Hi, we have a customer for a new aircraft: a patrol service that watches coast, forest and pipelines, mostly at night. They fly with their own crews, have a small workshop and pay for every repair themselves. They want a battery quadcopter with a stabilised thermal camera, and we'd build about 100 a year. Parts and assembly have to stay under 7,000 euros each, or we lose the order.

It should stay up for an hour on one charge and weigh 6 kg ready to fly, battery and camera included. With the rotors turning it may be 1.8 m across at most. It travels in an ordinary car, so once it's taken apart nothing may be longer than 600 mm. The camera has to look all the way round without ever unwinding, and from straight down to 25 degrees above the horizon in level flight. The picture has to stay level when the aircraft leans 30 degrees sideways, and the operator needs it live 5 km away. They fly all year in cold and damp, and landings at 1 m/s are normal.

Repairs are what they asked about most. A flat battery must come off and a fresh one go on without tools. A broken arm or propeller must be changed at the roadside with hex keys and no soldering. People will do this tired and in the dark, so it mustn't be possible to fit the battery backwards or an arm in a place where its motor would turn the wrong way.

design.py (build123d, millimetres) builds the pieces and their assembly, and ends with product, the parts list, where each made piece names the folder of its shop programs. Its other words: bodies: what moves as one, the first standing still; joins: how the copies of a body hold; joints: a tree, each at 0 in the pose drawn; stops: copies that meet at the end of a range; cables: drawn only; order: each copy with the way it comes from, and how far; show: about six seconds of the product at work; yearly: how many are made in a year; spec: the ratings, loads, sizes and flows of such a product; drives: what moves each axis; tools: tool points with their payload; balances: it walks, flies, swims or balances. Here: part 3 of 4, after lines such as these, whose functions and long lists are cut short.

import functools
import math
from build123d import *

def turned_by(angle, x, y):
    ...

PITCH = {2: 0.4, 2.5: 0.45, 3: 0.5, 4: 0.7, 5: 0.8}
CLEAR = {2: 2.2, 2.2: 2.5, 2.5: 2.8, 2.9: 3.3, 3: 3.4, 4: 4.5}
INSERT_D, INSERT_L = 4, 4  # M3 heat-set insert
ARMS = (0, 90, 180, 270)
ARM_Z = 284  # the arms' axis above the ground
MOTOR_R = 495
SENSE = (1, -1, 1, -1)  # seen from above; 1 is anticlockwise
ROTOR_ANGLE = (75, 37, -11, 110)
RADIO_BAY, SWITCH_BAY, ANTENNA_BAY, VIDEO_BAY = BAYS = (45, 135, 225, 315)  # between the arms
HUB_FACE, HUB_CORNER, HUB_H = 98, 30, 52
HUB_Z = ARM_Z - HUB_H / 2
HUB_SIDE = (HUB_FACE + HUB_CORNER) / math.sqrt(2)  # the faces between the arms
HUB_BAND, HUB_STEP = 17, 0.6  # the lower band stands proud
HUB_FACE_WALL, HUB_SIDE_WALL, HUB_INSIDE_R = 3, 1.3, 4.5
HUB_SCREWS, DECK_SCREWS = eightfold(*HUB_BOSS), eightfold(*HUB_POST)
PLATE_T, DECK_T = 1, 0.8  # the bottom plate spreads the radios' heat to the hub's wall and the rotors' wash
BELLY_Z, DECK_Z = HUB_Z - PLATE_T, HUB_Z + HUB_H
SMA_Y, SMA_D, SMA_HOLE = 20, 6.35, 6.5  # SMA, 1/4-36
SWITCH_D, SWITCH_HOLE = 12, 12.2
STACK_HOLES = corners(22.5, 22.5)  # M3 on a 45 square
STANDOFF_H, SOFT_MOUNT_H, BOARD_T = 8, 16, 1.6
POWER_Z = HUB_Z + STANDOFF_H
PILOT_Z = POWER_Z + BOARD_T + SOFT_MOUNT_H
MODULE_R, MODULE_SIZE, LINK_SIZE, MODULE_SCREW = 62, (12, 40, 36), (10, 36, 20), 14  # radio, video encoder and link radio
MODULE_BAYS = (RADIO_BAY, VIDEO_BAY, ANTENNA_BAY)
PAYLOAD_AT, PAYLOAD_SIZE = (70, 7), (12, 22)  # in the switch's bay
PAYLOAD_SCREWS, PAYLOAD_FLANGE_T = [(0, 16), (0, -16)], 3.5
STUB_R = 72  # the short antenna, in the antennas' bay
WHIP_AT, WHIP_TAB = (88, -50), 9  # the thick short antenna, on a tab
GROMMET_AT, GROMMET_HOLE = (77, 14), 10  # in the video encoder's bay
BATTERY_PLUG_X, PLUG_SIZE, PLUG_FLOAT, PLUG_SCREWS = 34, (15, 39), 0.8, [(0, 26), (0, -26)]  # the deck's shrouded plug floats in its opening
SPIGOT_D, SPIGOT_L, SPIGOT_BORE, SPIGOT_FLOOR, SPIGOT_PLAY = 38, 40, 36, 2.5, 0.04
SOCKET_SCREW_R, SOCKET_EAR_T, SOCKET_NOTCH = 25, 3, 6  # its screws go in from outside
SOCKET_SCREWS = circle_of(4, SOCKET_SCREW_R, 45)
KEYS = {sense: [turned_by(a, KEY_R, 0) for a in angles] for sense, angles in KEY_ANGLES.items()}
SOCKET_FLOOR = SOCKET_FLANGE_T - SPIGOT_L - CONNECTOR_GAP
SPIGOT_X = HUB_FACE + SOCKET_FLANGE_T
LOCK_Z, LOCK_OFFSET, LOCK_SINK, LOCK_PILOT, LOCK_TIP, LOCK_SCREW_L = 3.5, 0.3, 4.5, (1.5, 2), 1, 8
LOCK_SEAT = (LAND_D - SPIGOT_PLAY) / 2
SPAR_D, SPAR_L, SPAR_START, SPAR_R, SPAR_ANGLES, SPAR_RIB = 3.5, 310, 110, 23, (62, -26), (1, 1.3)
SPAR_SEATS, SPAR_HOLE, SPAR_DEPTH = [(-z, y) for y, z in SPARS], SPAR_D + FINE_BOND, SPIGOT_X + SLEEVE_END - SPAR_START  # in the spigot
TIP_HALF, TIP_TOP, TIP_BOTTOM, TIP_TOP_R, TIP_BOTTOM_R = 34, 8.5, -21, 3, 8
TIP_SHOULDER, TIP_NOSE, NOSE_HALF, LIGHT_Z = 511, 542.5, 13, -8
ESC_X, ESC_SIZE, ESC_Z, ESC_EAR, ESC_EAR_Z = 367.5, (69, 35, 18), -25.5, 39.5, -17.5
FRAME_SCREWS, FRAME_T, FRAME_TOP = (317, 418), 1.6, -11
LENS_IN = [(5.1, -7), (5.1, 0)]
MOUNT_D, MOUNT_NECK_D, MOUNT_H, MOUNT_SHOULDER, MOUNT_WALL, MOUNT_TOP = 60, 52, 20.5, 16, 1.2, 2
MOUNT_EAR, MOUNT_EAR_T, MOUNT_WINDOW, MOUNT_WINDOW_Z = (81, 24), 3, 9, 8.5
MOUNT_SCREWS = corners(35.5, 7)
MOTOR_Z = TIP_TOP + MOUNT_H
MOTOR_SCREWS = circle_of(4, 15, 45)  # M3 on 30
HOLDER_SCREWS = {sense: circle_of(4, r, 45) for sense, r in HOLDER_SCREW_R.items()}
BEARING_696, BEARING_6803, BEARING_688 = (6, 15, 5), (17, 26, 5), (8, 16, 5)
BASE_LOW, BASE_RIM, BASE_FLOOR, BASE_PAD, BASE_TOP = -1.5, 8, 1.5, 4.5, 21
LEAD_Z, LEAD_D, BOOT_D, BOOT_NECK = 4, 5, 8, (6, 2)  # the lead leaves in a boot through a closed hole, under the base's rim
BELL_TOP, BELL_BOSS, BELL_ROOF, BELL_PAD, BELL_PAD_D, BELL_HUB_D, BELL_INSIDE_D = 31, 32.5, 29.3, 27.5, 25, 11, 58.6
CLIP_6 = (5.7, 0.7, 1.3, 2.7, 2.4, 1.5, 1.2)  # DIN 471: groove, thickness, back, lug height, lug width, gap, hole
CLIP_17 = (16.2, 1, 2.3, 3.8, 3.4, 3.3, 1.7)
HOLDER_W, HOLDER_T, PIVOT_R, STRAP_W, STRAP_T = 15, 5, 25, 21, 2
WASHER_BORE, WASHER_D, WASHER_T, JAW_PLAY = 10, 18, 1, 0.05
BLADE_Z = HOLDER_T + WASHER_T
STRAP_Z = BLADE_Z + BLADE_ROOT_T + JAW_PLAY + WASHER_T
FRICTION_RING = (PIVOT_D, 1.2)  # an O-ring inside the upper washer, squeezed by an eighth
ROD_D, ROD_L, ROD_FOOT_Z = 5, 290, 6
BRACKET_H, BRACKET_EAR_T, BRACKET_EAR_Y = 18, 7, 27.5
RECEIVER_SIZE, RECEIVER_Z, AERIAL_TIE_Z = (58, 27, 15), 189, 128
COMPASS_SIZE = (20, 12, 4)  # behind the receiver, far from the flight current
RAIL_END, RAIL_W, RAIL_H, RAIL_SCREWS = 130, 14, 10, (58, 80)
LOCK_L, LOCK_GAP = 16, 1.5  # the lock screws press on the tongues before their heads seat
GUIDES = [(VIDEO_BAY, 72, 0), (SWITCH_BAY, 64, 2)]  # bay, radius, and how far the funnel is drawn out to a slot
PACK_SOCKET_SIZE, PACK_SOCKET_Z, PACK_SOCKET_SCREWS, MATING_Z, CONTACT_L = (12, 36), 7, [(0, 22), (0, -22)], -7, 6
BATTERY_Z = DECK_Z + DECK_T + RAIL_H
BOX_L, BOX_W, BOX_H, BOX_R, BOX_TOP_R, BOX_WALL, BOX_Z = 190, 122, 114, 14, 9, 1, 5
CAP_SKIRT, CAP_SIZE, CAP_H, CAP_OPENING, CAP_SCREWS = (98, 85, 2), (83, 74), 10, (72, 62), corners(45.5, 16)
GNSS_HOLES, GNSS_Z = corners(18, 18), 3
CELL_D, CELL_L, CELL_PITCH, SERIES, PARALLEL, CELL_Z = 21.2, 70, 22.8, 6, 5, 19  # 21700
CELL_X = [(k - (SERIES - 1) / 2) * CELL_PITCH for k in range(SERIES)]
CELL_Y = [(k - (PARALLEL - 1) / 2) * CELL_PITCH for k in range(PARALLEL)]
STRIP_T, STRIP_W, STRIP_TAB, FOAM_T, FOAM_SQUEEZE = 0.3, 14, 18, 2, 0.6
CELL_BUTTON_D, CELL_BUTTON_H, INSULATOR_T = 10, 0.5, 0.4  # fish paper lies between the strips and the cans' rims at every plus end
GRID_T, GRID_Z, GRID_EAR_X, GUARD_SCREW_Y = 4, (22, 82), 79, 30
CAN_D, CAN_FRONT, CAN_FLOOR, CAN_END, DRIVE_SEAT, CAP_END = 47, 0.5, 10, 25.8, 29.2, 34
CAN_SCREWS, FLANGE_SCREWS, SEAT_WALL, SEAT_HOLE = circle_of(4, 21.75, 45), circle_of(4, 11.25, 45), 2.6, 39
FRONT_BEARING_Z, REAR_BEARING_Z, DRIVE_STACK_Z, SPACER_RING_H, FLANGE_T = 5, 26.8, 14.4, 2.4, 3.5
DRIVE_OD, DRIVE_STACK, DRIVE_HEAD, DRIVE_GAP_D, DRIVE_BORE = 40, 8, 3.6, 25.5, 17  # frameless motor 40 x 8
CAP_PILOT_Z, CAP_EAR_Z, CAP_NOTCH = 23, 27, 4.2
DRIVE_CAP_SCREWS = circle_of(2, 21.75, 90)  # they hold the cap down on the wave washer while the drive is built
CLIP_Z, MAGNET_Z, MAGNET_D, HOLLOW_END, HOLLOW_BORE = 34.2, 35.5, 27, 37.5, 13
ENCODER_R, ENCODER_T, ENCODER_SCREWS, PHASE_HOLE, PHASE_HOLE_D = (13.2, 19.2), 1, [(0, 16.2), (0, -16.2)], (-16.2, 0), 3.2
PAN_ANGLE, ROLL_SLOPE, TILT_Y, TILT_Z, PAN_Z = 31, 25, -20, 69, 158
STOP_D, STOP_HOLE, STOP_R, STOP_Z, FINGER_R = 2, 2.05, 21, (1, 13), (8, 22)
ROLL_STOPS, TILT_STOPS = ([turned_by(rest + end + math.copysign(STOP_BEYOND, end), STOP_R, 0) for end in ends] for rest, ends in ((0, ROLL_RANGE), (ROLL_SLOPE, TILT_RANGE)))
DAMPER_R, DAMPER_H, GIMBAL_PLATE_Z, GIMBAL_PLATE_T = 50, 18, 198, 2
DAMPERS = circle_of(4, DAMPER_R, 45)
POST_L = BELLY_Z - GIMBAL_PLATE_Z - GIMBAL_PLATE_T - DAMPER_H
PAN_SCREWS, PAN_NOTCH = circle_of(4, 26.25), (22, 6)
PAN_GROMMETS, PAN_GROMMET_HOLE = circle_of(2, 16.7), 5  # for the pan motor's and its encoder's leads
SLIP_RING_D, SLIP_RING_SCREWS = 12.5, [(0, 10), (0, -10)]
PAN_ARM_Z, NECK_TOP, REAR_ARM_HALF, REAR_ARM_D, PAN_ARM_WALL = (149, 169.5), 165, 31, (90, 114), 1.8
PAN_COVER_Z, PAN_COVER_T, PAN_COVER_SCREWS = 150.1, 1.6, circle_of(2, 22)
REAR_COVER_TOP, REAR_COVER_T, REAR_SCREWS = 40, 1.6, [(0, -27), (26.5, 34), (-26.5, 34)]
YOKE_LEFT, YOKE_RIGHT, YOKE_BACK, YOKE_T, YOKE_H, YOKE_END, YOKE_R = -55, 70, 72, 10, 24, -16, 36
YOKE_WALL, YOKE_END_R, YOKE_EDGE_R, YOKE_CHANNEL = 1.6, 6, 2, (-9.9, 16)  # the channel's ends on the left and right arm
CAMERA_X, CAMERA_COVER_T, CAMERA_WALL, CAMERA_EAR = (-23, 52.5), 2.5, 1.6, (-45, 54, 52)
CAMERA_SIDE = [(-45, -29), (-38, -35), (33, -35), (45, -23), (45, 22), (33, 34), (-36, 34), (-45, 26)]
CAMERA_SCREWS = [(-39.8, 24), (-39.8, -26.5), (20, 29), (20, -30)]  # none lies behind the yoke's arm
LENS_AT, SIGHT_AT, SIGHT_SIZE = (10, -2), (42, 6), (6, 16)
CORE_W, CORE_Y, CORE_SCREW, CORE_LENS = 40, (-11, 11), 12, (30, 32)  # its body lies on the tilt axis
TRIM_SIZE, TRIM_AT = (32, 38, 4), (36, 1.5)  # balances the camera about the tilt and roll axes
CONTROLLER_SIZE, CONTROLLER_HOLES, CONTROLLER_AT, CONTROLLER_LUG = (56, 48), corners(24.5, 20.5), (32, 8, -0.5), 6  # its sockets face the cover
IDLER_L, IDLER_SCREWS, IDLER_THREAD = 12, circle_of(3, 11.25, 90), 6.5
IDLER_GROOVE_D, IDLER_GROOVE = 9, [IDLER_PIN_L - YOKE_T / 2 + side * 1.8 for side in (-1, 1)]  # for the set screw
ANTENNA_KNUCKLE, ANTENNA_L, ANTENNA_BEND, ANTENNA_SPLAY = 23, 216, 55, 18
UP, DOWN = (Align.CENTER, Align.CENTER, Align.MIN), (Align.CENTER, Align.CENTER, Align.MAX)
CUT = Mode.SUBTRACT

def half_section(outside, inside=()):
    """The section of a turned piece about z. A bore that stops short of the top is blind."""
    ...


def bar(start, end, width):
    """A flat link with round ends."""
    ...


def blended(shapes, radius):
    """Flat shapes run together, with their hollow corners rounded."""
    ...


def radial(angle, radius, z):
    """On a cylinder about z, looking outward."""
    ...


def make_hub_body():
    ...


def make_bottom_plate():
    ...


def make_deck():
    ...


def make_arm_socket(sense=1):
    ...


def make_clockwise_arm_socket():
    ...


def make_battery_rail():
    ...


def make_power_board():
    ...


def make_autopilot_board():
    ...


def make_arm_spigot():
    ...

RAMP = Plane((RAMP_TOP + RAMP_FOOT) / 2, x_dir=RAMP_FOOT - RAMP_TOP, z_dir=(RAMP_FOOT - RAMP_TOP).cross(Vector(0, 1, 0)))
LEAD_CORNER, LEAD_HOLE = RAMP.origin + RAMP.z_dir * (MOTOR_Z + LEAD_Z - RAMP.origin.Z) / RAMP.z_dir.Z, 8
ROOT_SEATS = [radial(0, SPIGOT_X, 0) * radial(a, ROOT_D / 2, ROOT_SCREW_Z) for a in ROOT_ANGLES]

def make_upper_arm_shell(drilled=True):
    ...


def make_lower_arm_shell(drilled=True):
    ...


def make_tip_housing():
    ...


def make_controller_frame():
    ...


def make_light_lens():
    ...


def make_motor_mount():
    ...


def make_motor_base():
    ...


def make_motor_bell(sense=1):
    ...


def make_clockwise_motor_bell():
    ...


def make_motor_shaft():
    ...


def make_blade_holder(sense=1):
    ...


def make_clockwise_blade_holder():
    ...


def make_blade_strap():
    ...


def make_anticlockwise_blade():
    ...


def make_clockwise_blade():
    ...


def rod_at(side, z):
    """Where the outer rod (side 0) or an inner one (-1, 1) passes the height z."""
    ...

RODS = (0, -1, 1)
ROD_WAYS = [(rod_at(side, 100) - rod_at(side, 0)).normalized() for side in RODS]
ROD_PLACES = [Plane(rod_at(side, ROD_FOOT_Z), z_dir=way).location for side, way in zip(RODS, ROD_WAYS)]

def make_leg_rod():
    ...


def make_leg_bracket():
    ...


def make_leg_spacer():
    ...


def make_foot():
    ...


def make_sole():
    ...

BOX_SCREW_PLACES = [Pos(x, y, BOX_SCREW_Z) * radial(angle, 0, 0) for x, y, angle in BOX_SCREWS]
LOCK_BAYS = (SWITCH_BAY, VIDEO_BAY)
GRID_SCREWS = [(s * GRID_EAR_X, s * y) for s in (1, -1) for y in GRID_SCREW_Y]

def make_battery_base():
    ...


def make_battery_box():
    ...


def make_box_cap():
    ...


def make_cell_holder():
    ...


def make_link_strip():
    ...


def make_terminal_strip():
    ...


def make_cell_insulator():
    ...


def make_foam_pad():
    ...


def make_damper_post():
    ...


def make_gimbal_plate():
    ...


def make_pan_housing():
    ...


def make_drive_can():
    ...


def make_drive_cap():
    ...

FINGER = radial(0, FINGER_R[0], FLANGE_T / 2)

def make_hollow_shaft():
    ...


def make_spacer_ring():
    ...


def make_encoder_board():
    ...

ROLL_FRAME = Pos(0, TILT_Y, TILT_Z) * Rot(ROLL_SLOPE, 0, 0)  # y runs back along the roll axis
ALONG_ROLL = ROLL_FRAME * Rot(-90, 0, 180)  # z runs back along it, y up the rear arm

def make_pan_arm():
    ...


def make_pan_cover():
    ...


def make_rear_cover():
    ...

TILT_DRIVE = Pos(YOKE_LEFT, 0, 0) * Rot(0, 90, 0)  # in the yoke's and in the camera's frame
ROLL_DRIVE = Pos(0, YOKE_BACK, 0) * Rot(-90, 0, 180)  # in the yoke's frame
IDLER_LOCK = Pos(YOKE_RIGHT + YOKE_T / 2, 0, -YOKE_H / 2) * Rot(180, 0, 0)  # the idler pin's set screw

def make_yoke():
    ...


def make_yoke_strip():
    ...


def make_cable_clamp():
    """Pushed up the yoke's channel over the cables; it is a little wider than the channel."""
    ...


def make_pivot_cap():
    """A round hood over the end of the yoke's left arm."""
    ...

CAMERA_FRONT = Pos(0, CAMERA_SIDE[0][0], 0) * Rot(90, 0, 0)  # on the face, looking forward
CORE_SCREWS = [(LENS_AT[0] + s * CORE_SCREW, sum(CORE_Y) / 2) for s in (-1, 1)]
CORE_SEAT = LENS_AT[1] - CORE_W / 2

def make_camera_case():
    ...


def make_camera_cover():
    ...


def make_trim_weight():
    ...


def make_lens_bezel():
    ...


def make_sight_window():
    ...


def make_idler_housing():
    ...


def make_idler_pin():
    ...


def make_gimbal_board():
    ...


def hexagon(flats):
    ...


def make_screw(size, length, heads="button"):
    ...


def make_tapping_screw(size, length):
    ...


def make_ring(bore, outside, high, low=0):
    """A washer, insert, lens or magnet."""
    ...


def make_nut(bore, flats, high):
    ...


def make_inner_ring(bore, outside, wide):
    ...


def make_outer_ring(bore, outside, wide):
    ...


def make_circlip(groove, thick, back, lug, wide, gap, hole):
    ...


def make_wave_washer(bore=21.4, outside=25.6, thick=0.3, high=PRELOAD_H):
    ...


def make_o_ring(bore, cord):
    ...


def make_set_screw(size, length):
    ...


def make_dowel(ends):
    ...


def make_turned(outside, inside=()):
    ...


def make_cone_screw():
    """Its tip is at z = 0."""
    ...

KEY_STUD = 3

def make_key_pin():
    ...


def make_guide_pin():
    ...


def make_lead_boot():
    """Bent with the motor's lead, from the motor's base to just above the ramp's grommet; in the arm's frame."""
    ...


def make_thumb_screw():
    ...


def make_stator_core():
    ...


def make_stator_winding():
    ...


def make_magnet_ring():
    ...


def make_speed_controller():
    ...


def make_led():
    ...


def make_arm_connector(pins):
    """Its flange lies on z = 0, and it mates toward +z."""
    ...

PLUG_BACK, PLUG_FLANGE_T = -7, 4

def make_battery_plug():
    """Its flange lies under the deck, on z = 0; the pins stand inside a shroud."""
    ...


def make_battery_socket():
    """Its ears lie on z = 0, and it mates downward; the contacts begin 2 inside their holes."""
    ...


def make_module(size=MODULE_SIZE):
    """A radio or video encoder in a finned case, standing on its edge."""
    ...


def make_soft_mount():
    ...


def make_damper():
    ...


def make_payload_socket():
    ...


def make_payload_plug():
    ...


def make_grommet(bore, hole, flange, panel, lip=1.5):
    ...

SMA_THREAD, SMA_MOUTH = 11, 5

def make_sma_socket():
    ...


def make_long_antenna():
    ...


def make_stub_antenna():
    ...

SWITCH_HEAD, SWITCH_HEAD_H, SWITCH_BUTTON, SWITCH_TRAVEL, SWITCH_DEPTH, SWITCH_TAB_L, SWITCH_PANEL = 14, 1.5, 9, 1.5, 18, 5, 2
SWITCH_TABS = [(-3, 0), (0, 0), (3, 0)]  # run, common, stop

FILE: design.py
def make_switch_body():
    with BuildPart() as body:
        Cylinder(SWITCH_HEAD / 2, SWITCH_HEAD_H, align=UP)
        chamfer(body.edges().sort_by(Axis.Z)[-1], 0.8)
        Cylinder(SWITCH_D / 2, 12, align=DOWN)
        Cylinder(SWITCH_D / 2 - 1, SWITCH_DEPTH, align=DOWN)
        with Locations(*[(x, y, -SWITCH_DEPTH) for x, y in SWITCH_TABS]):
            Box(0.5, 2.2, SWITCH_TAB_L, align=DOWN)
            with Locations(Location((0, 0, 2 - SWITCH_TAB_L), (0, 90, 0))):
                Cylinder(0.6, 1, mode=CUT)
        with Locations((0, 0, SWITCH_HEAD_H - 2.6 - SWITCH_TRAVEL)):
            Cylinder(SWITCH_BUTTON / 2 + 0.1, 9, align=UP, mode=CUT)
    return body.part


def make_switch_button():
    with BuildPart() as button:
        with Locations((0, 0, SWITCH_HEAD_H - 2.5)):
            Cylinder(SWITCH_BUTTON / 2, 2.8, align=UP)
        fillet(button.edges().sort_by(Axis.Z)[-1], 0.25)
    return button.part


def make_switch_nut():
    with BuildPart() as nut:
        with BuildSketch(Plane.XY.offset(-SWITCH_PANEL)):
            add(hexagon(14))
            Circle(SWITCH_D / 2 + 0.04, mode=CUT)
        extrude(amount=-3)
    return nut.part


def make_standoff(flats=5.5):
    with BuildPart() as standoff:
        Cylinder(0.59 * flats, STANDOFF_H, align=UP)
        chamfer(standoff.edges().filter_by(GeomType.CIRCLE), 0.08 * flats)
        extrude(hexagon(flats).moved(Rot(0, 0, 30)), STANDOFF_H, mode=Mode.INTERSECT)
        Cylinder(1.5, STANDOFF_H, align=UP, mode=CUT)
    return standoff.part


def make_receiver():
    with BuildPart() as receiver:
        Box(*RECEIVER_SIZE, align=UP)
        fillet(receiver.edges(), 2)
        with Locations((-6, 0, RECEIVER_SIZE[2])):
            Box(36, RECEIVER_SIZE[1] - 7, 0.6, align=DOWN, mode=CUT)
    return receiver.part


def receiver_frame():
    """On the outer rod and the near inner rod of the leg along +x; x runs up the leg."""
    outer, inner = rod_at(0, RECEIVER_Z), rod_at(-1, RECEIVER_Z)
    up = (ROD_WAYS[0] + ROD_WAYS[1]).normalized()
    normal = (outer - inner).cross(up).normalized()
    return Plane((outer + inner) / 2 + normal * (ROD_D / 2), x_dir=up, z_dir=normal)


TIE_X = 21


def make_cable_tie(x):
    frame = receiver_frame()
    rods = [frame.to_local_coords(Axis(rod_at(side, 0), way).intersect(Plane(frame.from_local_coords((x, 0, 0)), z_dir=frame.x_dir))) for side, way in zip(RODS[:2], ROD_WAYS)]
    rounds = [(p.Y, p.Z, ROD_D / 2 + 0.03) for p in rods] + [(s * (RECEIVER_SIZE[1] / 2 - 2), z, 2) for s in (-1, 1) for z in (2, RECEIVER_SIZE[2] - 2)]
    left, right = sorted(rounds[:2])
    chain = [left, right, rounds[5], rounds[3]]
    with BuildPart() as tie:
        for grow, mode in ((0.8, Mode.ADD), (0, CUT)):
            with BuildSketch(Plane.YZ.offset(x - 1.25)):
                for a, b, r in chain:
                    with Locations((a, b)):
                        Circle(r + grow)
                lines = []
                for (a, b, r), (c, d, s) in zip(chain, chain[1:] + chain[:1]):
                    out = math.degrees(math.atan2(d - b, c - a) - math.acos((r - s) / math.hypot(c - a, d - b)))
                    lines += [(a + turned_by(out, r + grow, 0)[0], b + turned_by(out, r + grow, 0)[1]), (c + turned_by(out, s + grow, 0)[0], d + turned_by(out, s + grow, 0)[1])]
                Polygon(*lines, align=None)
            extrude(amount=2.5, mode=mode)
        with Locations((x, 0, -ROD_D - 0.4)):
            Box(4.5, 4.5, 3.8, align=DOWN)
    return tie.part


AERIAL_TIE, AERIAL_AT = Plane(rod_at(0, AERIAL_TIE_Z), x_dir=receiver_frame().z_dir.cross(ROD_WAYS[0]), z_dir=ROD_WAYS[0]).location, (0, ROD_D / 2 + 0.45)


def make_aerial_tie():
    """Round the outer rod and one of the receiver's aerials."""
    with BuildPart() as tie:
        with BuildSketch():
            add(blended([Circle(ROD_D / 2 + 0.8, mode=Mode.PRIVATE), bar((0, 0), AERIAL_AT, 2.6)], 3))
            with Locations((ROD_D / 2 + 2.2, 0)):
                Rectangle(3.8, 4)
            Circle(ROD_D / 2 + 0.03, mode=CUT)
            add(bar((0, 0), AERIAL_AT, 1), mode=CUT)
        extrude(amount=2.5)
    return tie.part


def make_compass():
    with BuildPart() as unit:
        Box(*COMPASS_SIZE, align=DOWN)
        fillet(unit.edges().filter_by(Axis.Z), 1.5)
    return unit.part


def make_cell():
    return make_turned([(CELL_D, 0, 0.4), (CELL_D, CELL_L - CELL_BUTTON_H, 0.4), (CELL_BUTTON_D, CELL_L - CELL_BUTTON_H), (CELL_BUTTON_D, CELL_L)])


GUARD_SIZE = (21, 68)


def make_guard_board():
    with BuildPart() as unit:
        with BuildSketch():
            RectangleRounded(*GUARD_SIZE, 2)
            with Locations((0, GUARD_SCREW_Y), (0, -GUARD_SCREW_Y)):
                Circle(CLEAR[2.2] / 2, mode=CUT)
        extrude(amount=BOARD_T)
        with Locations((0, 0, BOARD_T)):
            Box(GUARD_SIZE[0] - 2, 48, 7, align=UP)  # switches under their heat spreader
    return unit.part


def make_gnss():
    with BuildPart() as unit:
        with BuildSketch():
            RectangleRounded(43, 43, 3)
            with Locations(*GNSS_HOLES):
                Circle(CLEAR[2.2] / 2, mode=CUT)
        extrude(amount=-BOARD_T)
        Box(25, 25, 4, align=UP)  # ceramic patch
        Box(24, 20, BOARD_T + 3, align=DOWN)
    return unit.part


def make_drive_stack():
    with BuildPart() as stack:
        add(make_ring(DRIVE_GAP_D, DRIVE_OD, DRIVE_STACK))
        with PolarLocations(DRIVE_GAP_D / 2, 12):
            Box(2.4, 1.2, DRIVE_STACK, align=UP, mode=CUT)
    return stack.part


def make_drive_winding():
    outer, inner = DRIVE_OD - 3, DRIVE_GAP_D + 2.6
    with BuildPart() as winding:
        for low, high in (((outer, -DRIVE_HEAD, 1), (outer, 0)), ((outer, DRIVE_STACK), (outer, DRIVE_STACK + DRIVE_HEAD, 1))):
            revolve(half_section([low, high], [(inner, *low[1:]), (inner, *high[1:])]), Axis.Z)
        with Locations((0, 0, -DRIVE_HEAD), (0, 0, DRIVE_STACK + DRIVE_HEAD)):
            with PolarLocations((outer + inner) / 4, 12, 15):
                Box(7, 0.8, 1.5 * DRIVE_HEAD, mode=CUT)
    return winding.part


def make_drive_rotor():
    with BuildPart() as rotor:
        add(make_ring(DRIVE_BORE, DRIVE_GAP_D - 0.8, DRIVE_STACK + 4, -2))
        with Locations((0, 0, DRIVE_STACK / 2)):
            with PolarLocations(DRIVE_GAP_D / 2 - 0.4, 14):
                Box(4, 0.5, DRIVE_STACK + 4, mode=CUT)
    return rotor.part


def make_slip_ring():
    with BuildPart() as body:
        revolve(half_section([(SLIP_RING_D - 0.1, -22), (SLIP_RING_D - 0.1, 0), (25, 0), (25, 1.5), (10, 1.5), (10, 4)], [(5, -22), (5, -12)]), Axis.Z)
        with Locations(*SLIP_RING_SCREWS):
            Cylinder(CLEAR[2] / 2, 1.5, align=UP, mode=CUT)
    return body.part


def make_camera_core():
    with BuildPart() as core:
        with Locations((LENS_AT[0], sum(CORE_Y) / 2, LENS_AT[1])):
            Box(CORE_W, CORE_Y[1] - CORE_Y[0], CORE_W)
        chamfer(core.edges().filter_by(Axis.Y), 2)
        with Locations(Pos(LENS_AT[0], CORE_Y[0], LENS_AT[1]) * Rot(90, 0, 0)):
            Cylinder(CORE_LENS[0] / 2, CORE_LENS[1], align=UP)
        with Locations(*[(x, y, CORE_SEAT) for x, y in CORE_SCREWS]):
            Cylinder(1.5, 6, align=UP, mode=CUT)
    return core.part


# ---------------------------------------------------------------- places

FLIP = Rot(180, 0, 0)


def at(points, z=0):
    return [Pos(x, y, z) for x, y in points]


def up(z):
    return Pos(0, 0, z)


def copies(shape, *steps):
    """The shape at every product of the steps, each a place or a list of places; the first step is counted slowest."""
    places = [Location()]
    for step in steps:
        places = [a * b for a in places for b in (step if isinstance(step, list) else [step])]
    return [place * shape for place in places]


ARM_FRAMES = [Rot(0, 0, a) * up(ARM_Z) for a in ARMS]
LEG_FRAMES = [Rot(0, 0, a) for a in ARMS]
SOCKET, SPIGOT, NOSE = radial(0, HUB_FACE, 0), radial(0, SPIGOT_X, 0), radial(0, TIP_NOSE, LIGHT_Z)
KEY_PLACES = [frame * SPIGOT * Pos(x, y, -SPIGOT_L) * FLIP for frame, sense in zip(ARM_FRAMES, SENSE) for x, y in KEYS[sense]]
LOCK_SCREW = radial(180, LOCK_SEAT - (LOCK_SINK - LOCK_TIP) / 2 + LOCK_OFFSET, -LOCK_Z)
MOUNT, MOTOR = Pos(MOTOR_R, 0, TIP_TOP), Pos(MOTOR_R, 0, MOTOR_Z)
ROTORS = [frame * MOTOR * Rot(0, 0, angle - a) for frame, a, angle in zip(ARM_FRAMES, ARMS, ROTOR_ANGLE)]
BLADE_PIVOTS = [up(BELL_BOSS) * Rot(0, 0, a) * Pos(PIVOT_R, 0, 0) for a in (0, 180)]
MOTOR_BEARINGS = [up(BASE_LOW), up(BASE_TOP - BEARING_696[2])]
HUB_INSIDE = HUB_SIDE - HUB_STEP - HUB_SIDE_WALL
LONG_SMA = [radial(ANTENNA_BAY, HUB_INSIDE, ARM_Z) * Pos(0, s * SMA_Y, 0) * Rot(0, 0, s * ANTENNA_SPLAY) for s in (-1, 1)]
STUB_SMA = Rot(0, 0, ANTENNA_BAY) * Pos(STUB_R, 0, HUB_Z) * FLIP
SWITCH = radial(SWITCH_BAY, HUB_SIDE - HUB_STEP, ARM_Z)
MODULES = [Rot(0, 0, a) * Pos(MODULE_R, 0, HUB_Z) for a in MODULE_BAYS]
PAYLOAD = Rot(0, 0, SWITCH_BAY) * Pos(*PAYLOAD_AT, HUB_Z)
GROMMET = Rot(0, 0, VIDEO_BAY) * Pos(*GROMMET_AT, HUB_Z)
WHIP = Pos(*WHIP_AT, BELLY_Z) * FLIP
RECEIVER = receiver_frame().location
RAILS = [Rot(0, 0, a) * up(DECK_Z + DECK_T) for a in BAYS]
BATTERY = up(BATTERY_Z)
CAP = BATTERY * up(BOX_Z + BOX_H)
CELLS = [Pos(x, y, CELL_Z) * (up(CELL_L) * FLIP if k % 2 == 0 else Location()) for k, x in enumerate(CELL_X) for y in CELL_Y]  # plus is down in the first row
STRIP_Z = (CELL_Z + CELL_L, CELL_Z - STRIP_T)
LINKS = [Pos(CELL_X[k] + CELL_PITCH / 2, 0, STRIP_Z[k % 2]) for k in range(SERIES - 1)]
TERMINALS = [Rot(0, 0, a) * Pos(CELL_X[-1], 0, STRIP_Z[1]) for a in (180, 0)]  # plus, minus
GUARD = Pos(GRID_EAR_X, 0, GRID_Z[1] + GRID_T)
INSULATORS = [Pos(x, 0, CELL_Z + (CELL_L - CELL_BUTTON_H if k % 2 else CELL_BUTTON_H - INSULATOR_T)) for k, x in enumerate(CELL_X)]
DECK_PLUG, PACK_SOCKET = Pos(BATTERY_PLUG_X, 0, DECK_Z), BATTERY * Pos(BATTERY_PLUG_X, 0, PACK_SOCKET_Z)

PAN = Rot(0, 0, PAN_ANGLE)
YOKE, CAMERA = PAN * ROLL_FRAME, PAN * Pos(0, TILT_Y, TILT_Z)
STATORS = [up(PAN_Z), YOKE * ROLL_DRIVE, CAMERA * TILT_DRIVE]  # pan, roll, tilt
OUTPUTS = [PAN * up(PAN_Z), YOKE * ROLL_DRIVE, YOKE * TILT_DRIVE]
DRIVE_BEARINGS = [up(FRONT_BEARING_Z), up(REAR_BEARING_Z)]

SPACER_RINGS = [up(z) for z in (CAN_FLOOR, REAR_BEARING_Z - SPACER_RING_H, CLIP_Z - SPACER_RING_H)]
PLATE_TOP = up(GIMBAL_PLATE_Z + GIMBAL_PLATE_T)
CLAMPS = [Pos(-22, YOKE_BACK - YOKE_T / 2, 0) * Rot(0, 0, 90), Pos(YOKE_LEFT - YOKE_T / 2, 22, 0)]  # beside the roll and the tilt shaft
REAR = PAN * ALONG_ROLL * up(REAR_ARM_D[1])
COVER = CAMERA * Pos(CAMERA_X[1], 0, 0) * Rot(0, 90, 0) * Rot(0, 0, 90)  # z runs out of the camera's right side
IDLER = COVER * up(CAMERA_COVER_T)
CONTROLLER = COVER * Pos(*CONTROLLER_AT[1:], CONTROLLER_AT[0] - CAMERA_X[1])
TRIM = CAMERA * Pos(TRIM_AT[0], max(y for y, z in CAMERA_SIDE) - CAMERA_WALL, TRIM_AT[1]) * Rot(90, 0, 0)
LENS = CAMERA * CAMERA_FRONT * Pos(*LENS_AT, 0)

if __name__ == "__main__":
    button, cap, tapping = make_screw, lambda size, length: make_screw(size, length, "cap"), make_tapping_screw
    insert, lens, module, sma_nut = make_ring(3, INSERT_D, INSERT_L, -INSERT_L), make_light_lens(), make_module(), make_nut(SMA_D, 8, 1.8)
    assembly = Compound(children=[
        up(HUB_Z) * make_hub_body(),  # Hub body-1
        up(BELLY_Z) * make_bottom_plate(),  # Bottom plate-1
        up(DECK_Z) * make_deck(),  # Deck-1
        *copies(button(3, 8), at(DECK_SCREWS, DECK_Z + DECK_T)),  # Deck screw
        *copies(make_arm_socket(), ARM_FRAMES[0::2], SOCKET),  # Arm socket
        *copies(make_clockwise_arm_socket(), ARM_FRAMES[1::2], SOCKET),  # Clockwise arm socket
        *copies(cap(3, 6), ARM_FRAMES, SOCKET, at(SOCKET_SCREWS, SOCKET_EAR_T)),  # Socket screw
        *copies(make_arm_connector(False), ARM_FRAMES, SOCKET, up(SOCKET_FLOOR)),  # Arm receptacle
        *copies(make_cone_screw(), ARM_FRAMES, SPIGOT, LOCK_SCREW),  # Arm lock screw
        *copies(make_battery_rail(), RAILS),  # Battery rail
        *copies(button(3, 8), RAILS, at([(x, 0) for x in RAIL_SCREWS], -DECK_T), FLIP),  # Rail screw
        *copies(make_guide_pin(), BATTERY, [Rot(0, 0, bay) * Pos(radius, 0, 0) for bay, radius, slot in GUIDES]),  # Guide pin
        DECK_PLUG * make_battery_plug(),  # Battery plug-1
        *copies(button(3, 5), DECK_PLUG, at(PLUG_SCREWS, DECK_T)),  # Battery plug screw
        *copies(make_standoff(), at(STACK_HOLES, HUB_Z)),  # Standoff
        *copies(button(3, 4), at(STACK_HOLES, BELLY_Z), FLIP),  # Standoff screw
        up(POWER_Z) * make_power_board(),  # Power board-1
        *copies(make_soft_mount(), at(STACK_HOLES, POWER_Z + BOARD_T)),  # Soft mount
        up(PILOT_Z) * make_autopilot_board(),  # Autopilot board-1
        *copies(button(3, 5), at(STACK_HOLES, PILOT_Z + BOARD_T)),  # Autopilot screw
        MODULES[0] * module,  # Radio-1
        MODULES[1] * module,  # Video encoder-1
        MODULES[2] * make_module(LINK_SIZE),  # Link radio-1
        *copies(button(3, 6), MODULES, at([(0, MODULE_SCREW), (0, -MODULE_SCREW)], -PLATE_T), FLIP),  # Module screw
        PAYLOAD * make_payload_socket(),  # Payload socket-1
        *copies(button(3, 5), PAYLOAD, at(PAYLOAD_SCREWS, -PLATE_T), FLIP),  # Payload socket screw
        PAYLOAD * make_payload_plug(),  # Payload plug-1
        GROMMET * make_grommet(7, GROMMET_HOLE, 13, PLATE_T),  # Grommet-1
        SWITCH * make_switch_body(),  # Arming switch-1
        SWITCH * make_switch_button(),  # Arming button-1
        SWITCH * up(SWITCH_PANEL - HUB_SIDE_WALL) * make_switch_nut(),  # Switch nut-1
        *copies(make_sma_socket(), [*LONG_SMA, STUB_SMA]),  # Antenna socket
        *copies(sma_nut, [*[p * up(HUB_SIDE_WALL) for p in LONG_SMA], STUB_SMA * up(PLATE_T)]),  # Antenna nut
        *copies(make_long_antenna(), LONG_SMA, up(SMA_MOUTH)),  # Long antenna
        STUB_SMA * up(SMA_MOUTH) * make_stub_antenna(),  # Stub antenna-1
        WHIP * make_turned([(17, 0), (17, 21, 1.5)], [(3, 0), (3, 7)]),  # Link antenna base-1
        WHIP * make_turned([(13.5, 21), (11, 51, 2)]),  # Link antenna rod-1
        Pos(*WHIP_AT, HUB_Z) * button(3, 6),  # Link antenna screw-1
        *copies(make_arm_spigot(), ARM_FRAMES, SPIGOT),  # Arm spigot
        *copies(make_arm_connector(True), ARM_FRAMES, SPIGOT, up(-SPIGOT_L), Rot(0, 180, 0)),  # Arm plug
        *copies(make_key_pin(), KEY_PLACES),  # Key pin
        *copies(make_ring(0, SPAR_D, SPAR_L), ARM_FRAMES, radial(0, SPAR_START, 0), at(SPAR_SEATS)),  # Arm spar
        *copies(make_lower_arm_shell(), ARM_FRAMES),  # Lower arm shell
        *copies(make_upper_arm_shell(), ARM_FRAMES),  # Upper arm shell
        *copies(button(2.5, 4), ARM_FRAMES, ROOT_SEATS),  # Root screw
        *copies(make_grommet(LEAD_D, LEAD_HOLE, 12, 1, 1.8), ARM_FRAMES, RAMP.location),  # Lead grommet
        *copies(make_tip_housing(), ARM_FRAMES),  # Tip housing
        *copies(insert, ARM_FRAMES, MOUNT, at(MOUNT_SCREWS)),  # Tip insert
        *copies(lens, ARM_FRAMES[:3], NOSE),  # Clear lens
        ARM_FRAMES[3] * NOSE * lens,  # Green lens-1
        *copies(make_led(), ARM_FRAMES, NOSE, up(LENS_IN[0][1] - 1.6)),  # Tip lamp
        *copies(make_controller_frame(), ARM_FRAMES),  # Controller frame
        *copies(make_speed_controller(), ARM_FRAMES),  # Speed controller
        *copies(tapping(2.2, 6.5), ARM_FRAMES, at([(ESC_X + s * ESC_EAR, 0) for s in (-1, 1)], ESC_EAR_Z + 1.2)),  # Controller screw
        *copies(tapping(2.9, 9.5), ARM_FRAMES, at([(x, 0) for x in FRAME_SCREWS], ESC_Z - 0.5), FLIP),  # Frame screw
        *copies(make_motor_mount(), ARM_FRAMES, MOUNT),  # Motor mount
        *copies(button(3, 8), ARM_FRAMES, MOUNT, at(MOUNT_SCREWS, MOUNT_EAR_T)),  # Mount screw
        *copies(make_motor_base(), ARM_FRAMES, MOTOR),  # Motor base
        *copies(cap(3, 6), ARM_FRAMES, MOTOR, at(MOTOR_SCREWS, -MOUNT_TOP), FLIP),  # Motor screw
        *copies(make_stator_core(), ARM_FRAMES, MOTOR),  # Stator core
        *copies(make_stator_winding(), ARM_FRAMES, MOTOR),  # Stator winding
        *copies(make_lead_boot(), ARM_FRAMES),  # Lead boot
        *copies(make_outer_ring(*BEARING_696), ARM_FRAMES, MOTOR, MOTOR_BEARINGS),  # Motor bearing outer
        *copies(make_inner_ring(*BEARING_696), ROTORS, MOTOR_BEARINGS),  # Motor bearing inner
        *copies(make_motor_bell(), ROTORS[0::2]),  # Motor bell
        *copies(make_clockwise_motor_bell(), ROTORS[1::2]),  # Clockwise motor bell
        *copies(make_magnet_ring(), ROTORS),  # Magnet ring
        *copies(make_motor_shaft(), ROTORS),  # Motor shaft
        *copies(make_circlip(*CLIP_6), ROTORS, up(BASE_LOW - 0.75)),  # Motor circlip
        *copies(make_blade_holder(), ROTORS[0::2], up(BELL_BOSS)),  # Blade holder
        *copies(make_clockwise_blade_holder(), ROTORS[1::2], up(BELL_BOSS)),  # Clockwise blade holder
        *copies(cap(3, 10), [rotor * place for rotor, sense in zip(ROTORS, SENSE) for place in at(HOLDER_SCREWS[sense], BELL_BOSS + HOLDER_T)]),  # Holder screw
        *copies(make_anticlockwise_blade(), ROTORS[0::2], BLADE_PIVOTS, up(BLADE_Z)),  # Anticlockwise blade
        *copies(make_clockwise_blade(), ROTORS[1::2], BLADE_PIVOTS, up(BLADE_Z)),  # Clockwise blade
        *copies(make_ring(WASHER_BORE, WASHER_D, WASHER_T), ROTORS, [up(HOLDER_T), up(STRAP_Z - WASHER_T)], BLADE_PIVOTS),  # Blade washer
        *copies(make_o_ring(*FRICTION_RING), ROTORS, BLADE_PIVOTS, up(STRAP_Z - (WASHER_T + JAW_PLAY) / 2)),  # Friction ring
        *copies(make_blade_strap(), ROTORS, up(BELL_BOSS + STRAP_Z)),  # Blade strap
        *copies(button(4, 10), ROTORS, BLADE_PIVOTS, up(STRAP_Z + STRAP_T)),  # Strap screw
        *copies(make_leg_bracket(), LEG_FRAMES),  # Leg bracket
        *copies(cap(3, 14), at(HUB_SCREWS, BELLY_Z - BRACKET_EAR_T), FLIP),  # Leg screw
        *copies(make_leg_rod(), LEG_FRAMES, ROD_PLACES),  # Leg rod
        *copies(make_leg_spacer(), LEG_FRAMES),  # Leg spacer
        *copies(make_foot(), LEG_FRAMES),  # Foot
        *copies(make_sole(), LEG_FRAMES),  # Sole
        RECEIVER * make_receiver(),  # Receiver-1
        RECEIVER * make_compass(),  # Compass-1
        AERIAL_TIE * make_aerial_tie(),  # Aerial tie-1
        RECEIVER * make_cable_tie(TIE_X),  # Upper tie-1
        RECEIVER * make_cable_tie(-TIE_X),  # Lower tie-1
        BATTERY * make_battery_base(),  # Battery base-1
        *copies(make_thumb_screw(), [radial(a, RAIL_END + LOCK_GAP, BATTERY_Z - RAIL_H / 2) for a in LOCK_BAYS]),  # Battery lock screw
        PACK_SOCKET * make_battery_socket(),  # Battery socket-1
        *copies(tapping(2.2, 6.5), PACK_SOCKET, at(PACK_SOCKET_SCREWS, 1.5)),  # Battery socket screw
        *copies(make_foam_pad(), BATTERY, [up(STRIP_Z[1] - FOAM_T), up(STRIP_Z[0] + STRIP_T)]),  # Foam pad
        *copies(make_cell_holder(), BATTERY, [up(GRID_Z[0]), up(GRID_Z[1] + GRID_T) * FLIP]),  # Cell holder
        *copies(tapping(2.9, 13), BATTERY, at(GRID_SCREWS, GRID_Z[0] + GRID_T)),  # Cell holder screw
        *copies(make_cell(), BATTERY, CELLS),  # Cell
        *copies(make_cell_insulator(), BATTERY, INSULATORS),  # Cell insulator
        *copies(make_link_strip(), BATTERY, LINKS),  # Link strip
        *copies(make_terminal_strip(), BATTERY, TERMINALS),  # Terminal strip
        BATTERY * GUARD * make_guard_board(),  # Protection board-1
        *copies(tapping(2.2, 6.5), BATTERY, GUARD, at([(0, GUARD_SCREW_Y), (0, -GUARD_SCREW_Y)], BOARD_T)),  # Protection board screw
        *copies(insert, BATTERY, BOX_SCREW_PLACES, up(-BOX_WALL)),  # Box insert
        BATTERY * up(BOX_Z) * make_battery_box(),  # Battery box-1
        *copies(button(3, 6), BATTERY, BOX_SCREW_PLACES),  # Box screw
        CAP * make_box_cap(),  # Box cap-1
        *copies(tapping(2.2, 6.5), CAP, at(CAP_SCREWS, CAP_SKIRT[2])),  # Cap screw
        CAP * up(GNSS_Z) * make_gnss(),  # Satellite receiver-1
        *copies(tapping(2.2, 6.5), CAP, at(GNSS_HOLES, GNSS_Z - BOARD_T), FLIP),  # Satellite receiver screw
        *copies(make_damper_post(), at(DAMPERS, BELLY_Z - POST_L)),  # Damper post
        *copies(button(3, 8), at(DAMPERS, HUB_Z)),  # Post screw
        *copies(make_damper(), PLATE_TOP, at(DAMPERS)),  # Damper
        *copies(button(3, 6), at(DAMPERS, GIMBAL_PLATE_Z), FLIP),  # Damper screw
        up(GIMBAL_PLATE_Z) * make_gimbal_plate(),  # Gimbal plate-1
        *copies(make_grommet(3, PAN_GROMMET_HOLE, 8, GIMBAL_PLATE_T), PLATE_TOP, at(PAN_GROMMETS)),  # Pan grommet
        up(PAN_Z) * make_pan_housing(),  # Pan housing-1
        *copies(cap(2, 6), PLATE_TOP, at(PAN_SCREWS)),  # Pan housing screw
        PLATE_TOP * make_slip_ring(),  # Slip ring-1
        PAN * PLATE_TOP * make_turned([(HOLLOW_BORE - 0.1, -28, 0.5), (HOLLOW_BORE - 0.1, -22.4), (4.9, -22.4), (4.9, -12.4)]),  # Slip ring rotor-1
        *copies(cap(2, 4), PLATE_TOP, at(SLIP_RING_SCREWS, 1.5)),  # Slip ring screw
        *copies(make_drive_can(), STATORS),  # Drive can
        *copies(make_dowel(STOP_Z), [frame * place for frame, spots in zip(STATORS[1:], (ROLL_STOPS, TILT_STOPS)) for place in at(spots, STOP_Z[0])]),  # Stop pin
        *copies(make_drive_cap(), STATORS),  # Drive cap
        *copies(make_ring(1.5, PHASE_HOLE_D - 0.2, 8), STATORS, Pos(*PHASE_HOLE, REAR_BEARING_Z)),  # Lead sleeve
        *copies(cap(2, 5), STATORS, at(DRIVE_CAP_SCREWS, CAP_EAR_Z)),  # Drive cap screw
        *copies(cap(2, 10), STATORS, at(CAN_SCREWS, DRIVE_SEAT + SEAT_WALL)),  # Can screw
        *copies(make_drive_stack(), STATORS, up(DRIVE_STACK_Z)),  # Drive stator
        *copies(make_drive_winding(), STATORS, up(DRIVE_STACK_Z)),  # Drive winding
        *copies(make_outer_ring(*BEARING_6803), STATORS, DRIVE_BEARINGS),  # Drive bearing outer
        *copies(make_wave_washer(), STATORS, up(REAR_BEARING_Z + BEARING_6803[2])),  # Preload washer
        *copies(make_encoder_board(), STATORS, up(CAP_END)),  # Encoder board
        *copies(cap(2, 5), STATORS, at(ENCODER_SCREWS, CAP_END + ENCODER_T)),  # Encoder screw
        *copies(make_hollow_shaft(), OUTPUTS),  # Hollow shaft
        *copies(make_dowel(FINGER_R), OUTPUTS[1:], FINGER),  # Stop finger
        *copies(make_inner_ring(*BEARING_6803), OUTPUTS, DRIVE_BEARINGS),  # Drive bearing inner
        *copies(make_drive_rotor(), OUTPUTS, up(DRIVE_STACK_Z)),  # Drive rotor
        *copies(make_spacer_ring(), OUTPUTS, SPACER_RINGS),  # Spacer ring
        *copies(make_circlip(*CLIP_17), OUTPUTS, up(CLIP_Z)),  # Drive circlip
        *copies(make_ring(DRIVE_BORE + 0.05, MAGNET_D, HOLLOW_END - MAGNET_Z), OUTPUTS, up(MAGNET_Z)),  # Encoder magnet
        *copies(cap(2, 6), OUTPUTS[0], at(FLANGE_SCREWS, -SEAT_WALL), FLIP),  # Pan flange screw
        *copies(cap(2, 5), OUTPUTS[1:], at(FLANGE_SCREWS, -YOKE_WALL), FLIP),  # Yoke screw
        PAN * make_pan_arm(),  # Pan arm-1
        PAN * up(PAN_COVER_Z) * make_pan_cover(),  # Pan cover-1
        *copies(tapping(2.2, 6.5), PAN, at(PAN_COVER_SCREWS, PAN_COVER_Z), FLIP),  # Pan cover screw
        REAR * make_rear_cover(),  # Rear cover-1
        *copies(tapping(2.2, 6.5), REAR, at(REAR_SCREWS, REAR_COVER_T)),  # Rear cover screw
        YOKE * make_yoke(),  # Yoke-1
        *copies(make_cable_clamp(), YOKE, CLAMPS, Rot(90, 0, 0)),  # Cable clamp
        YOKE * up(-YOKE_H / 2) * make_yoke_strip(),  # Yoke strip-1
        YOKE * TILT_DRIVE * up(-YOKE_T) * FLIP * make_pivot_cap(),  # Pivot cap-1
        IDLER * up(IDLER_L) * make_idler_pin(),  # Idler pin-1
        YOKE * IDLER_LOCK * up(6 + (IDLER_GROOVE_D - YOKE_H) / 2) * make_set_screw(3, 6),  # Idler set screw-1
        IDLER * up(IDLER_L - BEARING_688[2]) * make_inner_ring(*BEARING_688),  # Idler bearing inner-1
        IDLER * up(IDLER_L - BEARING_688[2]) * make_outer_ring(*BEARING_688),  # Idler bearing outer-1
        IDLER * make_idler_housing(),  # Idler housing-1
        *copies(button(2.5, 8), COVER, at(IDLER_SCREWS), FLIP),  # Idler screw
        CAMERA * make_camera_case(),  # Camera case-1
        CAMERA * Pos(CAMERA_X[1], 0, 0) * make_camera_cover(),  # Camera cover-1
        *copies(tapping(2.9, 9.5), IDLER, at(CAMERA_SCREWS)),  # Camera cover screw
        CAMERA * make_camera_core(),  # Camera core-1
        *copies(cap(3, 8), CAMERA, at(CORE_SCREWS, CORE_SEAT - 3), FLIP),  # Core screw
        TRIM * make_trim_weight(),  # Trim weight-1
        LENS * make_lens_bezel(),  # Lens bezel-1
        LENS * make_ring(0, 30, 2),  # Lens window-1
        CAMERA * CAMERA_FRONT * Pos(*SIGHT_AT, -CAMERA_WALL) * make_sight_window(),  # Sight window-1
        CONTROLLER * make_gimbal_board(),  # Gimbal board-1
        *copies(tapping(2.2, 6.5), CONTROLLER, at(CONTROLLER_HOLES, BOARD_T)),  # Gimbal board screw
    ])


# ---------------------------------------------------------------- product

ALU, BLACK_ALU, NYLON, GREY = "aluminium 6061-T6", "#232428 anodised aluminium", "#26272b plastic", "#727b88 paint"
GIMBAL_GREY, BLACK_STEEL = "#34353b paint", "blackened steel"


def made(name, material, finish, folder=None, **more):
    return {name: {"folder": folder or name.lower().replace(" ", "_"), "material": material, "finish": finish, **more}}


def bought(name, what, material, finish, grams, *threads, **more):
    return {name: {"bought": what, "material": material, "finish": finish, "grams": grams, **({"threads": list(threads)} if threads else {}), **more}}


def standard(what, finish, *names):
    return {name: {"bought": what, "finish": finish} for name in names}


def thread(male, d, low, high, x=0, y=0, pitch=None):
    return {"male": male, "d": d, "pitch": pitch or PITCH[d], "from": [x, y, low], "to": [x, y, high]}


OUTRUNNER = "frameless outrunner stator and magnet ring 56 x 8, 24 slots, 28 poles, 220 rpm/V, 25 V, 25 A"
TORQUE_MOTOR = "frameless torque motor 40 x 8, bore 17, 0.1 N m, 14 poles, gimbal winding 0.115 N m/A, 8 ohm, 24 V"
BLADE = "folding propeller blade for 24 x 8 inch, carbon on a foam core, from a balanced pair"
SWITCH_NAME, SLIP_RING_NAME = "panel push button 12 mm, latching, changeover, flush, 2 A", "capsule slip ring 12.5 mm, 18 circuits, 2 A"
LINK_ANTENNA, SMA_NAME = "short 868 MHz antenna on a screw base, with coaxial lead", "SMA bulkhead socket, 50 ohm, 1/4-36, with nut"
SMA_PITCH = 25.4 / 36

PIECES = {
    **made("Hub body", ALU, BLACK_ALU),
    **made("Bottom plate", ALU, BLACK_ALU),
    **made("Deck", ALU, BLACK_ALU),
    **made("Arm socket", ALU, BLACK_ALU),
    **made("Clockwise arm socket", ALU, BLACK_ALU),
    **made("Battery rail", ALU, BLACK_ALU),
    **made("Power board", "FR4", "green"),
    **made("Autopilot board", "FR4", "green"),
    **made("Arm spigot", ALU, BLACK_ALU),
    **made("Lower arm shell", "PA6-GF30", GREY),
    **made("Upper arm shell", "PA6-GF30", GREY),
    **made("Tip housing", "PA12", GREY),
    **made("Clear lens", "acrylic", "clear", "light_lens"),
    **made("Green lens", "acrylic", "#4fe08a plastic", "light_lens"),
    **made("Controller frame", "PA12", NYLON),
    **made("Motor mount", ALU, BLACK_ALU),
    **made("Motor base", ALU, "aluminium"),
    **made("Motor bell", ALU, "aluminium"),
    **made("Clockwise motor bell", ALU, "aluminium"),
    **made("Motor shaft", "stainless steel 420", "steel"),
    **made("Blade holder", "aluminium 7075-T6", BLACK_ALU),
    **made("Clockwise blade holder", "aluminium 7075-T6", BLACK_ALU),
    **made("Blade strap", "aluminium 7075-T6", BLACK_ALU),
    **made("Leg bracket", ALU, BLACK_ALU),
    **made("Leg spacer", "PA12", NYLON),
    **made("Foot", "PA12", NYLON),
    **made("Sole", "rubber", "black rubber"),
    **made("Battery base", "PA12", NYLON),
    **made("Battery box", "PA12", GREY),
    **made("Box cap", "PA12", GREY),
    **made("Cell holder", "PA12", NYLON),
    **made("Cell insulator", "card", "#3d6b55 plastic"),  # fish paper
    **made("Link strip", "copper", "copper"),
    **made("Terminal strip", "copper", "copper"),
    **made("Foam pad", "foam", "black foam"),
    **made("Damper post", "acetal (POM)", NYLON),
    **made("Gimbal plate", ALU, BLACK_ALU),
    **made("Pan housing", ALU, "#34353b anodised aluminium"),
    **made("Drive can", ALU, BLACK_ALU),
    **made("Drive cap", ALU, BLACK_ALU),
    **made("Hollow shaft", "aluminium 7075-T6", "aluminium"),
    **made("Spacer ring", ALU, "aluminium"),
    **made("Encoder board", "FR4", "green"),
    **made("Pan arm", "PA12", GIMBAL_GREY),
    **made("Pan cover", "PA12", GIMBAL_GREY),
    **made("Rear cover", "PA12", GIMBAL_GREY),
    **made("Yoke", ALU, BLACK_ALU),
    **made("Yoke strip", "PA12", NYLON),
    **made("Cable clamp", "rubber", "black rubber"),
    **made("Pivot cap", "PA12", NYLON),
    **made("Idler pin", "aluminium 7075-T6", BLACK_ALU),
    **made("Idler housing", ALU, BLACK_ALU),
    **made("Camera case", "PA12", GIMBAL_GREY),
    **made("Camera cover", "PA12", GIMBAL_GREY),
    **made("Trim weight", "brass C260", "brass"),
    **made("Lens bezel", ALU, BLACK_ALU),
    **made("Sight window", "acrylic", "#0c0d12 plastic"),
    **made("Gimbal board", "FR4", "green"),
    **standard("ISO7380 M2.5x4", "stainless steel", "Root screw"),
    **standard("ISO7380 M2.5x8", BLACK_STEEL, "Idler screw"),
    **standard("ISO7380 M3x4", BLACK_STEEL, "Standoff screw"),
    **standard("ISO7380 M3x5", BLACK_STEEL, "Battery plug screw", "Payload socket screw", "Autopilot screw"),
    **standard("ISO7380 M3x6", BLACK_STEEL, "Module screw", "Link antenna screw", "Damper screw"),
    **standard("ISO7380 M3x6", "stainless steel", "Box screw"),
    **standard("ISO7380 M3x8", "stainless steel", "Deck screw", "Rail screw", "Mount screw", "Post screw"),
    **standard("ISO7380 M4x10", BLACK_STEEL, "Strap screw"),
    **standard("ISO4762 M2x4", "stainless steel", "Slip ring screw"),
    **standard("ISO4762 M2x5", "stainless steel", "Encoder screw", "Yoke screw", "Drive cap screw"),
    **standard("ISO4762 M2x6", "stainless steel", "Pan housing screw", "Pan flange screw"),
    **standard("ISO4762 M2x10", "stainless steel", "Can screw"),
    **standard("ISO4762 M3x6", "stainless steel", "Motor screw", "Socket screw"),
    **standard("ISO4762 M3x8", "stainless steel", "Core screw"),
    **standard("ISO4762 M3x10", "stainless steel", "Holder screw"),
    **standard("ISO4762 M3x14", BLACK_STEEL, "Leg screw"),
    **standard("TAPPING 2.2x6.5", BLACK_STEEL, "Controller screw", "Battery socket screw", "Protection board screw", "Cap screw", "Satellite receiver screw",
               "Pan cover screw", "Rear cover screw", "Gimbal board screw"),
    **standard("ISO4026 M3x6", BLACK_STEEL, "Idler set screw"),
    **standard("TAPPING 2.9x9.5", BLACK_STEEL, "Frame screw", "Camera cover screw"),
    **standard("TAPPING 2.9x13", BLACK_STEEL, "Cell holder screw"),
    **standard("INSERT M3x4", "brass", "Tip insert", "Box insert"),
    **standard("ORING 7x1.2", "black rubber", "Friction ring"),
    **standard("LED 5", "clear", "Tip lamp"),
    **standard("BEARING 696", "steel", "Motor bearing outer", "Motor bearing inner"),
    **standard("BEARING 6803", "steel", "Drive bearing outer", "Drive bearing inner"),
    **standard("BEARING 688", "steel", "Idler bearing outer", "Idler bearing inner"),
    **bought("Motor circlip", "shaft circlip DIN 471 6 x 0.7, groove 5.7 x 0.8", "spring steel", "blackened spring steel", 0.143, flexible=True),
    **bought("Drive circlip", "shaft circlip DIN 471 17 x 1, groove 16.2 x 1.1", "spring steel", "blackened spring steel", 0.833, flexible=True),
    **bought("Preload washer", "wave spring washer for bearing 6000, 25.6 x 21.4 x 0.3, 40 N", "spring steel", "bright steel", 0.37, flexible=True),
    **bought("Stop pin", "hardened dowel pin ISO 8734 2 x 12", "hardened steel", "steel", 0.3),
    **bought("Stop finger", "hardened dowel pin ISO 8734 2 x 14", "hardened steel", "steel", 0.35),
    **bought("Lead sleeve", "silicone sleeve 1.5 x 3, 8 long", "silicone", "black rubber", 0.05),
    **bought("Anticlockwise blade", BLADE + ", anticlockwise", "carbon fibre", "#2e333d plastic", 21),
    **bought("Clockwise blade", BLADE + ", clockwise", "carbon fibre", "#2e333d plastic", 21),
    **bought("Blade washer", "plain-bearing thrust washer 10 x 18 x 1", "acetal (POM)", "black plastic", 0.25),
    **bought("Arm lock screw", "cone-point set screw ISO 4027 M4 x 8, 45H, with locking patch", "alloy steel 45H", BLACK_STEEL, 0.55, thread(True, 4, LOCK_SCREW_L, (4 - LOCK_TIP) / 2)),
    **bought("Key pin", "connector guide pin 4 x 18, taper nose, M3 stud", "stainless steel 303", "stainless steel", 1.9, thread(True, 3, 0, -KEY_STUD)),
    **bought("Guide pin", "locating pin 6 x 16, taper nose, shank 4 x 8", "stainless steel 303", "stainless steel", 3.9),
    **bought("Arm spar", "pultruded carbon rod 3.5 x 310, 130 GPa", "carbon fibre", "#18191d plastic", 4.6),
    **bought("Lead boot", "strain-relief boot 8 x 35 for a 5 mm lead and a 6 mm hole", "silicone", "black rubber", 1.2),
    **bought("Battery lock screw", "knurled thumb screw M5 x 16, low, head 20 x 4, with locking patch", "aluminium", BLACK_ALU, 4, thread(True, 5, 0, -LOCK_L)),
    **bought("Standoff", "hexagon standoff M3 x 8, female-female, 5.5 across flats, brass", "brass", "brass", 1.41, thread(False, 3, 0, STANDOFF_H / 2), thread(False, 3, STANDOFF_H, STANDOFF_H / 2)),
    **bought("Soft mount", "anti-vibration standoff M3 x 16, stud and tapped hole", "silicone on brass ends", "black rubber", 1.6, thread(True, 3, 0, -5.5), thread(False, 3, SOFT_MOUNT_H, SOFT_MOUNT_H - 5)),
    **bought("Damper", "fail-safe gimbal damper 19 x 18, M3 stud and tapped hole, 10 N", "silicone on aluminium ends", "black rubber", 4, thread(True, 3, DAMPER_H, DAMPER_H + 6), thread(False, 3, 0, 6)),
    **bought("Stator core", OUTRUNNER, "laminated silicon steel", "steel", 50),
    **bought("Stator winding", OUTRUNNER, "copper", "copper", 32),
    **bought("Magnet ring", OUTRUNNER, "steel ring with neodymium magnets", "#1c1e22 paint", 43),
    **bought("Drive stator", TORQUE_MOTOR, "laminated silicon steel", "steel", 29.5),
    **bought("Drive winding", TORQUE_MOTOR, "copper, potted", "copper", 30),
    **bought("Drive rotor", TORQUE_MOTOR, "steel ring with neodymium magnets", "nickel", 22.4),
    **bought("Encoder magnet", "ring magnet 27 x 17 x 2, 8 poles round its rim, sintered neodymium", "neodymium", "nickel", 5.2),
    **bought("Speed controller", "brushless speed controller 40 A, 25 V, with heat sink, current limit, keyed motor socket and lamp output", "aluminium and potted board", "aluminium", 48),
    **bought("Arm receptacle", "blind-mate connector socket 20 mm, 2 x 40 A and 4 signals", "PBT, gilt contacts", "black plastic", 6),
    **bought("Arm plug", "blind-mate connector plug 20 mm, 2 x 40 A and 4 signals", "PBT, gilt contacts", "black plastic", 6),
    **bought("Battery socket", "anti-spark blind-mate connector socket, touch-proof, 2 x 90 A and 6 signals", "PA6, gilt contacts", "black plastic", 11),
    **bought("Battery plug", "anti-spark blind-mate connector plug, shrouded, 2 x 90 A and 6 signals, on floating nuts", "PA6, gilt contacts", "black plastic", 13,
             *[thread(False, 3, 0, -PLUG_FLANGE_T, x, y) for x, y in PLUG_SCREWS]),
    **bought("Radio", "OEM data radio 2.4 GHz, two antenna ports, 12 V 5 W", "aluminium case", "aluminium", 30, *[thread(False, 3, 0, 6, 0, s * MODULE_SCREW) for s in (-1, 1)]),
    **bought("Link radio", "OEM telemetry radio 868 MHz, two antenna ports, 5 V 1.5 W", "aluminium case", "aluminium", 12, *[thread(False, 3, 0, 6, 0, s * MODULE_SCREW) for s in (-1, 1)]),
    **bought("Video encoder", "OEM H.265 video encoder, 12 V 3 W", "aluminium case", "aluminium", 26, *[thread(False, 3, 0, 6, 0, s * MODULE_SCREW) for s in (-1, 1)]),

    **bought("Payload socket", "latching panel connector socket, 10 poles, 3 A, with brass nuts", "PBT", "black plastic", 5, *[thread(False, 3, 0, PAYLOAD_FLANGE_T, x, y) for x, y in PAYLOAD_SCREWS]),
    **bought("Payload plug", "latching connector plug with hood, 10 poles, 3 A", "PBT", "black plastic", 8),
    **bought("Grommet", "rubber grommet for a 10 mm hole, 10 x 7, 1 mm panel", "rubber", "black rubber", 0.5, flexible=True),
    **bought("Lead grommet", "rubber grommet for an 8 mm hole, 8 x 5, 1 mm panel", "rubber", "black rubber", 0.48, flexible=True),
    **bought("Pan grommet", "rubber grommet for a 5 mm hole, 5 x 3, 2 mm panel", "rubber", "black rubber", 0.2),
    **bought("Arming switch", SWITCH_NAME, "stainless steel 304", "stainless steel", 5, thread(True, SWITCH_D, 0, -12, pitch=0.75)),
    **bought("Arming button", SWITCH_NAME, "stainless steel 304", "stainless steel", 0.8),
    **bought("Switch nut", SWITCH_NAME, "nickel brass", "nickel", 1.1, thread(False, SWITCH_D, -SWITCH_PANEL, -SWITCH_PANEL - 3, pitch=0.75)),
    **bought("Antenna socket", SMA_NAME, "brass", "gold", 3, thread(True, SMA_D, 0, SMA_THREAD, pitch=SMA_PITCH)),
    **bought("Antenna nut", "SMA panel nut 1/4-36", "brass", "gold", 0.4, thread(False, SMA_D, 0, 1.8, pitch=SMA_PITCH)),
    **bought("Long antenna", "hinged dipole antenna 2.4 GHz, 5 dBi, SMA", "TPE over brass", "#17181b plastic", 20, thread(False, SMA_D, 0, SMA_THREAD - SMA_MOUTH, pitch=SMA_PITCH)),
    **bought("Stub antenna", "helical stub antenna 868 MHz, SMA", "TPE over brass", "#17181b plastic", 4, thread(False, SMA_D, 0, SMA_THREAD - SMA_MOUTH, pitch=SMA_PITCH)),
    **bought("Link antenna base", LINK_ANTENNA, "aluminium", "#a9a9a6 paint", 8, thread(False, 3, 0, 7)),
    **bought("Link antenna rod", LINK_ANTENNA, "TPE over copper", "#17181b plastic", 4),
    **bought("Leg rod", "pultruded carbon rod 5 x 290", "carbon fibre", "#18191d plastic", 8.7),
    **bought("Receiver", "radio-control receiver 2.4 GHz, 5 V, two aerials", "ABS case", "#1d1d2b plastic", 17),
    **bought("Compass", "three-axis magnetometer module, I2C, 5 V, potted, self-adhesive", "FR4, potted", "black plastic", 1.8),
    **bought("Aerial tie", "cable tie 2.5 x 100, nylon, 80 N", "nylon", "black plastic", 0.1, flexible=True),
    **bought("Upper tie", "cable tie 2.5 x 160, nylon, 80 N", "nylon", "black plastic", 0.3, flexible=True),
    **bought("Lower tie", "cable tie 2.5 x 160, nylon, 80 N", "nylon", "black plastic", 0.3, flexible=True),
    **bought("Cell", "lithium-ion cell 21700, 3.6 V, 6000 mAh, 15 A", "nickel-plated steel", "#3f9f5a plastic", 71),
    **bought("Protection board", "battery protection board 6S 80 A, with balancer, thermistor, SMBus gauge and 100 A fuse", "FR4 and aluminium", "#1f4fa0 plastic", 30),
    **bought("Satellite receiver", "GNSS receiver module with patch antenna, 5 V", "FR4 and ceramic", "#c9b28a plastic", 18),
    **bought("Slip ring", SLIP_RING_NAME, "plastic, gold contacts", "black plastic", 6),
    **bought("Slip ring rotor", SLIP_RING_NAME, "plastic, gold contacts", "black plastic", 2),
    **bought("Camera core", "thermal camera core 640 x 512 with 25 mm lens, 5 V 1.5 W", "aluminium, germanium", "black plastic", 85, *[thread(False, 3, CORE_SEAT, CORE_SEAT + 6, x, y) for x, y in CORE_SCREWS]),
    **bought("Lens window", "germanium window 30 x 2, coated", "germanium", "#2c3c52 plastic", 7.5),
}


def one(name, number=1):
    return [f"{name}-{number}"]
